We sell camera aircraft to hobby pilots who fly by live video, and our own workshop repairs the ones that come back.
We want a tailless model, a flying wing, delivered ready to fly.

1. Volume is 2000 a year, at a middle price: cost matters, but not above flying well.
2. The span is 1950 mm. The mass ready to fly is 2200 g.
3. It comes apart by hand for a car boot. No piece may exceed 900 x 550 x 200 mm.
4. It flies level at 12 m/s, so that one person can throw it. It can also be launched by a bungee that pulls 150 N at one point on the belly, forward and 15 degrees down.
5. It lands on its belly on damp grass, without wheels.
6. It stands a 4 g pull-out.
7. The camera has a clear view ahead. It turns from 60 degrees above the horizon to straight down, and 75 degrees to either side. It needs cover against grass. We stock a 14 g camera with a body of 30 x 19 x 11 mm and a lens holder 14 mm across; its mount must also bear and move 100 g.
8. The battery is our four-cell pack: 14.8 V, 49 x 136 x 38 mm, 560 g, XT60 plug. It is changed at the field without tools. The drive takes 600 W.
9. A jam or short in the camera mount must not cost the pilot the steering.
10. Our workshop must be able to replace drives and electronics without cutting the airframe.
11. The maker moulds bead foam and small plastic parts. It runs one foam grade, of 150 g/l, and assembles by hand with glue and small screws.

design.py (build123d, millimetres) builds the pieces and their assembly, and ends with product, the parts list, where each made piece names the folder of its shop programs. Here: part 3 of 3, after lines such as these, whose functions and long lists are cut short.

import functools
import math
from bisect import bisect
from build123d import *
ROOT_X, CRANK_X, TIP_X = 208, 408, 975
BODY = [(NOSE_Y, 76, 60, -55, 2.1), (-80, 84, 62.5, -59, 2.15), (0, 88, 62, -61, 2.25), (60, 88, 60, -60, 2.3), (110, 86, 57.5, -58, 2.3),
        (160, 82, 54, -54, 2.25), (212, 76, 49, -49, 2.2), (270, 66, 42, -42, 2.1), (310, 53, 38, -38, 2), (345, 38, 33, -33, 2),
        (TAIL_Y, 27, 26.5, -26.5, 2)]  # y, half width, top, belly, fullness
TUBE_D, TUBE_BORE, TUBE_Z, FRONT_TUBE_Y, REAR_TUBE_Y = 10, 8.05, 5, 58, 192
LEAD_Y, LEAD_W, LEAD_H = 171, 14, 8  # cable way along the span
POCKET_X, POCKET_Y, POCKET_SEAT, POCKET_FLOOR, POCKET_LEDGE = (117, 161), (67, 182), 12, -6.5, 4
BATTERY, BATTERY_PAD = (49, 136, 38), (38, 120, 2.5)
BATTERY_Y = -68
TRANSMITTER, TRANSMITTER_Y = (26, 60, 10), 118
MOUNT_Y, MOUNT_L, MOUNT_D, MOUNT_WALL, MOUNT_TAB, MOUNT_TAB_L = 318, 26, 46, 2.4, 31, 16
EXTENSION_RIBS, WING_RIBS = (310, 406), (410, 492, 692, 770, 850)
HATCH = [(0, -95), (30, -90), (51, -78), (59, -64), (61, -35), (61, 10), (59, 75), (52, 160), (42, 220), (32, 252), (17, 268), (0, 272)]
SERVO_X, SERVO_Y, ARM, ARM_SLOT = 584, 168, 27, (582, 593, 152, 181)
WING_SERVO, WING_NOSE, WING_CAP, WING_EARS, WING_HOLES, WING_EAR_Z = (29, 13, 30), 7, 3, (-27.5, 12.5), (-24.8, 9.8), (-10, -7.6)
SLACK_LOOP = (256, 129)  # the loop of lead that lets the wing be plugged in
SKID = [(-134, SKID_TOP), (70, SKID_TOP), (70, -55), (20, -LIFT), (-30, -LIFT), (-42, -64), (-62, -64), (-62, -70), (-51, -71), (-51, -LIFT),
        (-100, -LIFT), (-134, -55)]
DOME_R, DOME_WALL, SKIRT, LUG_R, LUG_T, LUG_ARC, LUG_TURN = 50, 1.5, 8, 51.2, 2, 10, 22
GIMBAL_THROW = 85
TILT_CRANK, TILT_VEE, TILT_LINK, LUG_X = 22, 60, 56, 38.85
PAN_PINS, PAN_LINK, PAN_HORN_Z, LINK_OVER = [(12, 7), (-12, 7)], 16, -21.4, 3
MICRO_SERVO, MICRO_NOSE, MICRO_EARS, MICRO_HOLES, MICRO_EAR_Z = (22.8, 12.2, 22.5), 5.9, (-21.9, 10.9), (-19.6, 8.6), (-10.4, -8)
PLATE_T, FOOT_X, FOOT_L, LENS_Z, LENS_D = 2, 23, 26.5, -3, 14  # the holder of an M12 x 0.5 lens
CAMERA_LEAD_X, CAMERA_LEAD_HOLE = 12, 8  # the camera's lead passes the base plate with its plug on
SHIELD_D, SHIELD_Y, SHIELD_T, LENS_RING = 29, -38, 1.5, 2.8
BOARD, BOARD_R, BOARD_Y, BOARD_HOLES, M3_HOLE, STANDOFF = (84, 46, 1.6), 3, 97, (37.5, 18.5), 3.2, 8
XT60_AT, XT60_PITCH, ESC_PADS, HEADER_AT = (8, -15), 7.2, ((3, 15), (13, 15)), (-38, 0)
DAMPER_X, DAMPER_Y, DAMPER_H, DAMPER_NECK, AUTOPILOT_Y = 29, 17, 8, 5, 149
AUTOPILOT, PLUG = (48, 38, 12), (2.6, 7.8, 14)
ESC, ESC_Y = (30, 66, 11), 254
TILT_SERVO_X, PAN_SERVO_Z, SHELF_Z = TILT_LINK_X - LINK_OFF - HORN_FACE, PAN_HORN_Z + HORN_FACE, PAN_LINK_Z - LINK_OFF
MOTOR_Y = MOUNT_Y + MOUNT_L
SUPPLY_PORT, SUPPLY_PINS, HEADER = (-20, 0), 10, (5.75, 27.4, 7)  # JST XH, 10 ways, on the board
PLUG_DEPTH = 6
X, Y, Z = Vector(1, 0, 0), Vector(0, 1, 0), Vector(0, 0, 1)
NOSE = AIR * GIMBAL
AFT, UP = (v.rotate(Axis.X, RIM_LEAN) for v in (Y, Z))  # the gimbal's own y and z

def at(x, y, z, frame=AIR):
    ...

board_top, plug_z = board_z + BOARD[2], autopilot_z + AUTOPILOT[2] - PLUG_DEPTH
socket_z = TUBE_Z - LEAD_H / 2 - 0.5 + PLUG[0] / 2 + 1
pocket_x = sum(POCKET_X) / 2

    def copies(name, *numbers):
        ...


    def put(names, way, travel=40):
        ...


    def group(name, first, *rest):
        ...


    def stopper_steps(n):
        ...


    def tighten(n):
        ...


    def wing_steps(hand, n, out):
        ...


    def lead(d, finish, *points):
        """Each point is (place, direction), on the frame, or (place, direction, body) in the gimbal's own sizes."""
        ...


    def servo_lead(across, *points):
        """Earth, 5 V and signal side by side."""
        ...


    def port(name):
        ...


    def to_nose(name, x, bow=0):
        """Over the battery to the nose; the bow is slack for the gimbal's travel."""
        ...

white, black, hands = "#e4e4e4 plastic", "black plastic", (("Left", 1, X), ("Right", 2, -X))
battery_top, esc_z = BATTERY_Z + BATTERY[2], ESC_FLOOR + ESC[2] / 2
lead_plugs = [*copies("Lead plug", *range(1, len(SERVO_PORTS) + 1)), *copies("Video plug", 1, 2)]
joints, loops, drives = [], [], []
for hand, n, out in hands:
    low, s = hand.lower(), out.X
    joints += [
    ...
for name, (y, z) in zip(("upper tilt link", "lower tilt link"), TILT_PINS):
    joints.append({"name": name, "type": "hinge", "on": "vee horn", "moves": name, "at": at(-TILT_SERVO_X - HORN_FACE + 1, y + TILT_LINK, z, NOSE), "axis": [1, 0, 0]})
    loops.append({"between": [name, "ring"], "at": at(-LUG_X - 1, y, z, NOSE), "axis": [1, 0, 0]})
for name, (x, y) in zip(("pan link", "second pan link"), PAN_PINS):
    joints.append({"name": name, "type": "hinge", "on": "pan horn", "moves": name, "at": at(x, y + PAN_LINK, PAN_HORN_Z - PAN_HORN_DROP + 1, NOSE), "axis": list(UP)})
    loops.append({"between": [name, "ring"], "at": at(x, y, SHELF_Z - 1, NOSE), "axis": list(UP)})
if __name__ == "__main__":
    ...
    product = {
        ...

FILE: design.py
        "joins": [
            # The radio units are held by double-sided tape
            *([name, "Bottom fuselage-1", "glue"] for name in (
                "Top fuselage-1", "Skid-1", "Motor mount-1", "Battery tray-1", "Avionics plate-1", "Speed controller-1", "Receiver-1", "GPS receiver-1",
                "Video transmitter-1", "Right housing-1", *copies("Cross tube", 1, 2), *copies("Square rod", 1, 2), *copies("Nose weight", 1, 2), *copies("Wing socket", 1, 2))),
            ["Motor mount-1", "Top fuselage-1", "glue"],
            ["Right housing-1", "Top fuselage-1", "glue"],  # the left half is only screwed on, and comes off for work on the gimbal
            *([f"Joining rod-{n}", f"Cross tube-{2 - n % 2}", "glue"] for n in (1, 2, 3, 4)),
            # Plugs hold by their sprung contacts and pull out by hand
            *(join for hand, n, _ in hands for join in (
                [f"{hand} fin-1", "Bottom fuselage-1", "glue"], [f"{hand} cover tape-1", "Bottom fuselage-1", "glue"],
                [f"{hand} cover tape-1", f"{hand} fuselage cover-1", "glue"],
                [f"Magnet-{n}", "Top fuselage-1", "glue"], [f"Magnet-{n + 2}", "Hatch-1", "glue"], [f"Magnet-{n}", f"Magnet-{n + 2}", "magnet"],
                [f"{hand} extension cover-1", f"{hand} extension-1", "glue"], [f"Wing servo-{n}", f"{hand} wing cover-1", "glue"],
                [f"Root tape-{n}", "Bottom fuselage-1", "glue"], [f"Root tape-{n}", f"{hand} extension cover-1", "glue"],
                [f"Hinge web-{n}", f"{hand} elevon-1", "glue"], [f"Wing plug-{n}", f"Wing socket-{n}", "press"],
                *([f"{name}-{n}", f"{hand} extension-1", "glue"] for name in ("Front wing tube", "Rear wing tube")),
                *([name, f"{hand} wing-1", "glue"] for name in (f"{hand} extension-1", f"{hand} wing cover-1", f"Front wing tube-{n}", f"Rear wing tube-{n}",
                                                               f"Upper strip-{n}", f"Lower strip-{n}", f"Hinge web-{n}")))),
            ["Dome-1", "Left housing-1", "snap"], ["Dome-1", "Right housing-1", "snap"], ["Base plate-1", "Gimbal ring-1", "snap"],
            ["Camera-1", "Camera bracket-1", "clamp"], ["Camera-1", "Camera bracket-2", "clamp"], ["Glare shield-1", "Camera-1", "snap"],
            ["Battery strap-1", "Battery-1", "tie"], ["Battery strap-1", "Battery tray-1", "tie"],
            ["Battery pad-1", "Battery tray-1", "glue"], ["Battery pad-1", "Battery-1", "glue"],
            ["Battery socket-1", "Power board-1", "solder"], ["Battery plug-1", "Battery socket-1", "press"], ["Autopilot-1", "Autopilot plate-1", "glue"],
            ["Supply socket-1", "Power board-1", "solder"], ["Supply plug-1", "Supply socket-1", "press"], ["Autopilot plug-1", "Autopilot-1", "press"],
            *([f"Damper-{n}", plate, "snap"] for n in (1, 2, 3, 4) for plate in ("Avionics plate-1", "Autopilot plate-1")),
            *([name, "Autopilot-1", "press"] for name in lead_plugs),
        ],
        # The servos' arms and horns have no range here: they follow their links, within the servos' 180 degrees
        # No axis has a stop: the radio's end points limit them. Tilt and pan each have two links, so that neither has a dead centre.
        "joints": [
            {"name": "propeller", "type": "hinge", "on": "airframe", "moves": "propeller", "at": at(0, MOTOR_Y + 20, 0), "axis": [0, 1, 0]},
            {"name": "tilt", "type": "hinge", "on": "airframe", "moves": "ring", "at": at(0, 0, 0, NOSE), "axis": [1, 0, 0], "range": [-GIMBAL_THROW, GIMBAL_THROW]},
            {"name": "pan", "type": "hinge", "on": "ring", "moves": "carrier", "at": at(0, 0, 0, NOSE), "axis": list(UP), "range": [-GIMBAL_THROW, GIMBAL_THROW]},
            {"name": "vee horn", "type": "hinge", "on": "airframe", "moves": "vee horn", "at": at(-TILT_SERVO_X, TILT_LINK, 0, NOSE), "axis": [1, 0, 0]},
            {"name": "pan horn", "type": "hinge", "on": "carrier", "moves": "pan horn", "at": at(0, PAN_LINK, PAN_SERVO_Z, NOSE), "axis": list(UP)},
            *joints],
        "loops": loops,
        "drives": [
            *drives,
            {"joint": "propeller", "by": ["Motor stator-1", "Motor rotor-1"], "rated": 0.54, "peak": 0.58, "speed": 65700, "brake": False},
            {"joint": "tilt", "by": ["Gimbal servo-1", "Gimbal servo output-1"], "rated": 0.15, "peak": 0.2, "speed": 500, "brake": False},
            {"joint": "pan", "by": ["Gimbal servo-2", "Gimbal servo output-2"], "rated": 0.15, "peak": 0.2, "speed": 500, "brake": False}],
        "tools": [{"on": "Camera-1", "at": at(0, SHIELD_Y / 2, LENS_Z, NOSE), "payload_kg": 0.1}],
        "balances": True,  # it flies; on the ground it lies 6 degrees nose up, on the skid's heel and the two fins
        # 14.8 V, 45 A: battery, XT60 plug (the main switch), three 15 A fuses with shunts on the power board, 12 AWG pair to the speed controller,
        #   three 14 AWG phases to the motor. The phases part at bullet plugs, which are left out
        # 5 V flight rail, 5 A: a fused converter on the power board, two cores of the supply lead to the autopilot, and from its ports to both elevon servos
        #   (through the wing sockets), the receiver and the satellite receiver. With both servos stalled it carries 3.3 A.
        # 5 V gimbal rail, 3 A: its own fuse, converter and core, and the autopilot's tilt and pan ports; 1.6 A with both servos stalled.
        #   A jam or a short in the gimbal leaves the flight rail alive. Each servo holds its own driver and potentiometer.
        # 12 V, 0.5 A: a third fused converter, the same supply lead, and from the autopilot's video ports to the camera and the video transmitter.
        # The throttle lead joins autopilot and speed controller. Throttle cut and the receiver's failsafe stop the motor; pulling the XT60 cuts every drive.
        "cables": [
            *(lead(4, finish, ((XT60_AT[0] + s * XT60_PITCH / 2, BOARD_Y + XT60_AT[1], board_top + 24), Z), ((4 + s * 4, FRONT_TUBE_Y, 22), -Y), ((s * 5.5, 24, 22), -Y),
                   ((s * 5.5, BATTERY_Y + BATTERY[1] / 2 - 10, battery_top), -Z))
              for s, finish in ((1, "red rubber"), (-1, "black rubber"))),
            *(lead(4, finish, ((x, BOARD_Y + y, board_top), Z), ((x, BOARD_Y + y, -2), Z), ((x, 140, 24), Y), ((s * 7, 180, 22), (0, 1, -0.3)),
                   ((s * 8, 204, 7), (0, 1, -1.6)), ((s * 8, ESC_Y - ESC[1] / 2, esc_z), Y))
              for (x, y), s, finish in zip(ESC_PADS, (-1, 1), ("black rubber", "red rubber"))),
            *(lead(3, finish, ((2 * x, ESC_Y + ESC[1] / 2, esc_z), Y), ((x, MOUNT_Y + 10, 15), Y), ((x, MOTOR_Y, 15.5), Y))
              for x, finish in ((-3.8, "red rubber"), (0, "yellow rubber"), (3.8, "black rubber"))),
            lead(2, "white rubber", port("throttle"), ((-2, 178, 15), Y), ((0, 196, 14), (0, 1, -0.4)), ((0, ESC_Y - ESC[1] / 2, esc_z + 2), Y)),
            lead(3.5, "black rubber", ((SUPPLY_PORT[0], AUTOPILOT_Y + SUPPLY_PORT[1], plug_z + PLUG[2]), Z), ((-29, 123, 17), (-0.3, -1, 0)),
                 ((HEADER_AT[0], BOARD_Y + HEADER_AT[1], -5), -Z), ((HEADER_AT[0], BOARD_Y + HEADER_AT[1], board_top + HEADER[2] + 3), -Z)),

            *(cable for hand, n, out in hands for s in [out.X] for cable in (
                *servo_lead(Y, port(f"{hand.lower()} elevon"), ((s * 24, 173, 8), (s, 0.3, -0.1)), ((s * 48, 175, 4.5), out), ((s * 160, 175, 4.5), out),
                            ((s * (ROOT_X - 18), LEAD_Y, socket_z), out)),
                *servo_lead(Y, ((s * (ROOT_X + PLUG[2] - PLUG_DEPTH), LEAD_Y, socket_z), out), ((s * SLACK_LOOP[0], SLACK_LOOP[1], 4), out),
                            ((s * (EXTENSION_RIBS[0] - 10), LEAD_Y, 4), out), ((s * CRANK_X, LEAD_Y, 4), out),
                            ((s * (SERVO_X - WING_SERVO[2]), LEAD_Y, 5), out)))),
            lead(2, "grey rubber", port("GPS"), ((27, 168, 7), (1, 0.4, 0)), ((48, 171, 4.5), X), ((128, 171, 4.5), X), ((146, 156, 10), -Y), ((146, 116, 10), -Y),
                 ((146, 94, POCKET_FLOOR + 8), (0, -0.5, -1))),
            lead(2, "white rubber", port("receiver"), ((34, 165, 5), (1, 0.4, 0)), ((48, 167, 4.5), X), ((118, 167, 4.5), X), ((132, 152, 2), -Y)),
            lead(2, "yellow rubber", port("video"), ((-26, 163, 9), (-1, 0.8, -0.2)), ((-48, 167, 4.5), -X), ((-120, 167, 4.5), -X),
                 ((-pocket_x, TRANSMITTER_Y + TRANSMITTER[1] / 2, -1), -Y)),
            *servo_lead(X, *to_nose("tilt", -13), ((-4, TILT_LINK + MICRO_SERVO[1] / 2, 2), -Y, "airframe")),
            *servo_lead(X, *to_nose("pan", 20, 34), ((22, 62, 2), -Y, "airframe"), ((11, 34, 4), (-0.6, -1, 0), "ring"),
                        ((2, PAN_LINK + MICRO_SERVO[1] / 2, 7), -Y, "carrier")),
            lead(2, "yellow rubber", *to_nose("camera", 13, 29), ((16, 62, -3), -Y, "airframe"), ((22, 30, 0), -Y, "ring"), ((CAMERA_LEAD_X, 8, 0), -Y, "carrier"),
                 ((CAMERA_LEAD_X, -8.3, 0), -Y, "carrier")),
        ],
        "order": [
            {"put": ["Bottom fuselage-1"]}, put("Skid-1", -Z), put(copies("Cross tube", 1, 2), X, 2 * ROOT_X + 10),
            put(copies("Joining rod", 1, 2), X), put(copies("Joining rod", 3, 4), -X), put([*copies("Square rod", 1, 2), *copies("Nose weight", 1, 2), *copies("Wing socket", 1, 2)], Z),
            put(["Left fin-1", "Right fin-1"], Z, 80),
            group("drive", "Motor mount-1", put(["Motor stator-1", "Motor rotor-1"], Y), put(copies("Motor washer", 1, 2, 3, 4), -Y),
                  put(copies("Motor screw", 1, 2, 3, 4), -Y)), put("@drive", Z),
            group("tray", "Battery tray-1", put("Battery pad-1", Z), {"put": ["Battery strap-1"], "in_place": "threaded"}), put("@tray", Z, 70),
            put(["Speed controller-1", "Receiver-1", "GPS receiver-1", "Video transmitter-1"], Z, 70),
            group("power board", "Power board-1", put(["Battery socket-1", "Supply socket-1"], Z)),
            group("avionics", "Avionics plate-1", put(copies("Standoff", 1, 2, 3, 4), Z), put(copies("Board screw", 1, 2, 3, 4), -Z), put("@power board", Z),
                  put(copies("Board screw", 5, 6, 7, 8), Z), put(copies("Damper", 1, 2, 3, 4), Z), put("Autopilot plate-1", Z), put("Autopilot-1", Z)),
            put("@avionics", Z, 70), put([*lead_plugs, "Supply plug-1", "Autopilot plug-1"], Z),
            put(["Left fuselage cover-1", "Right fuselage cover-1", "Top fuselage-1"], Z, 80), put(["Left cover tape-1", "Right cover tape-1"], Z), put(copies("Magnet", 1, 2), Z),
            *(step for hand in hands for step in wing_steps(*hand)),
            group("camera", "Camera-1", put("Camera bracket-1", X), put("Camera bracket-2", -X), put(copies("Clamp screw", 1, 2), X), put(copies("Clamp screw", 3, 4), -X),
                  put("Glare shield-1", -AFT)),
            group("pan horn", "Pan horn-1", *stopper_steps(8), *stopper_steps(10)),
            group("pan servo", ["Gimbal servo-2", "Gimbal servo output-2"], put("@pan horn", -UP), put("Servo screw-4", -UP)),
            group("carrier", "Base plate-1", put("@camera", -AFT), put(copies("Foot screw", 1, 2), -AFT), put("@pan servo", AFT), put(copies("Ear screw", 3, 4), UP)),
            group("vee horn", "Vee horn-1", *stopper_steps(4), *stopper_steps(6)),
            group("tilt drive", "Servo holder-1", put(["Gimbal servo-1", "Gimbal servo output-1"], X), put(copies("Ear screw", 1, 2), X), put("@vee horn", -X, 60),
                  put("Servo screw-3", -X, 60), put(copies("Tilt link", 1, 2), -AFT), tighten(4), tighten(6)),
            group("gimbal", "Gimbal ring-1", *stopper_steps(3), *stopper_steps(5), *stopper_steps(7), *stopper_steps(9), put(copies("Pan link", 1, 2), AFT),
                  tighten(7), tighten(9), put("@carrier", AFT, 60), tighten(8), tighten(10), put("@tilt drive", AFT), tighten(3), tighten(5)),
            group("left half", "Left housing-1", put("Pivot clip-1", -X, 60), put("Clip screw-1", -X, 60)),
            group("nose", "Right housing-1", put("Pivot clip-2", X, 60), put("Clip screw-2", X, 60), put("@gimbal", X, 70), put(copies("Holder screw", 1, 2), X, 70),
                  put("@left half", X, 70), put(copies("Housing screw", 1, 2, 3, 4), X, 70)),
            put("@nose", -Y), {**put("Dome-1", -AFT, 50), "turn": {"at": at(0, 0, 0, NOSE), "axis": list(AFT), "angle": LUG_TURN}},
            *(put(f"{name}-1", Y) for name in ("Spinner backplate", "Propeller", "Propeller washer", "Propeller nut", "Spinner", "Spinner screw")),
            {"put": ["Battery-1"], "path": [[0, 0, 1], [0, 45, 0], [0, 0, 120]]}, put("Battery plug-1", Z, 80),
            group("hatch", "Hatch-1", put(copies("Magnet", 3, 4), -Z)),
            {"put": ["@hatch"], "turn": {"at": at(0, HATCH[0][1], BODY[1][2]), "axis": [1, 0, 0], "angle": 12}, "path": [[0, 6, 2], [0, 0, 50]]},
        ],
        "show": [
            {"move": {"left elevon": 20, "right elevon": 20, "propeller": 360}, "seconds": 1},
            {"move": {"left elevon": -13, "right elevon": 26, "pan": 70, "propeller": 1080}, "seconds": 1.2},
            {"move": {"left elevon": 26, "right elevon": -13, "pan": -70, "propeller": 1980}, "seconds": 1.5},
            {"move": {"left elevon": -10, "right elevon": -10, "pan": 0, "tilt": 65, "propeller": 2700}, "seconds": 1.2},
            {"move": {"left elevon": 0, "right elevon": 0, "tilt": -30, "propeller": 3420}, "seconds": 1.2},
            {"move": {"tilt": 0, "propeller": 3600}, "seconds": 0.6},
        ],
        "spec": {"size": [2 * TIP_X, None, None], "grams": 2200, "volts": 14.8, "watts": 600,
                 "loads": [{"on": "Skid-1", "newtons": 150, "way": [0, -1, -0.27], "at": at(0, SKID[6][0], SKID[6][1] - 3)}]},  # the bungee's pull
    }
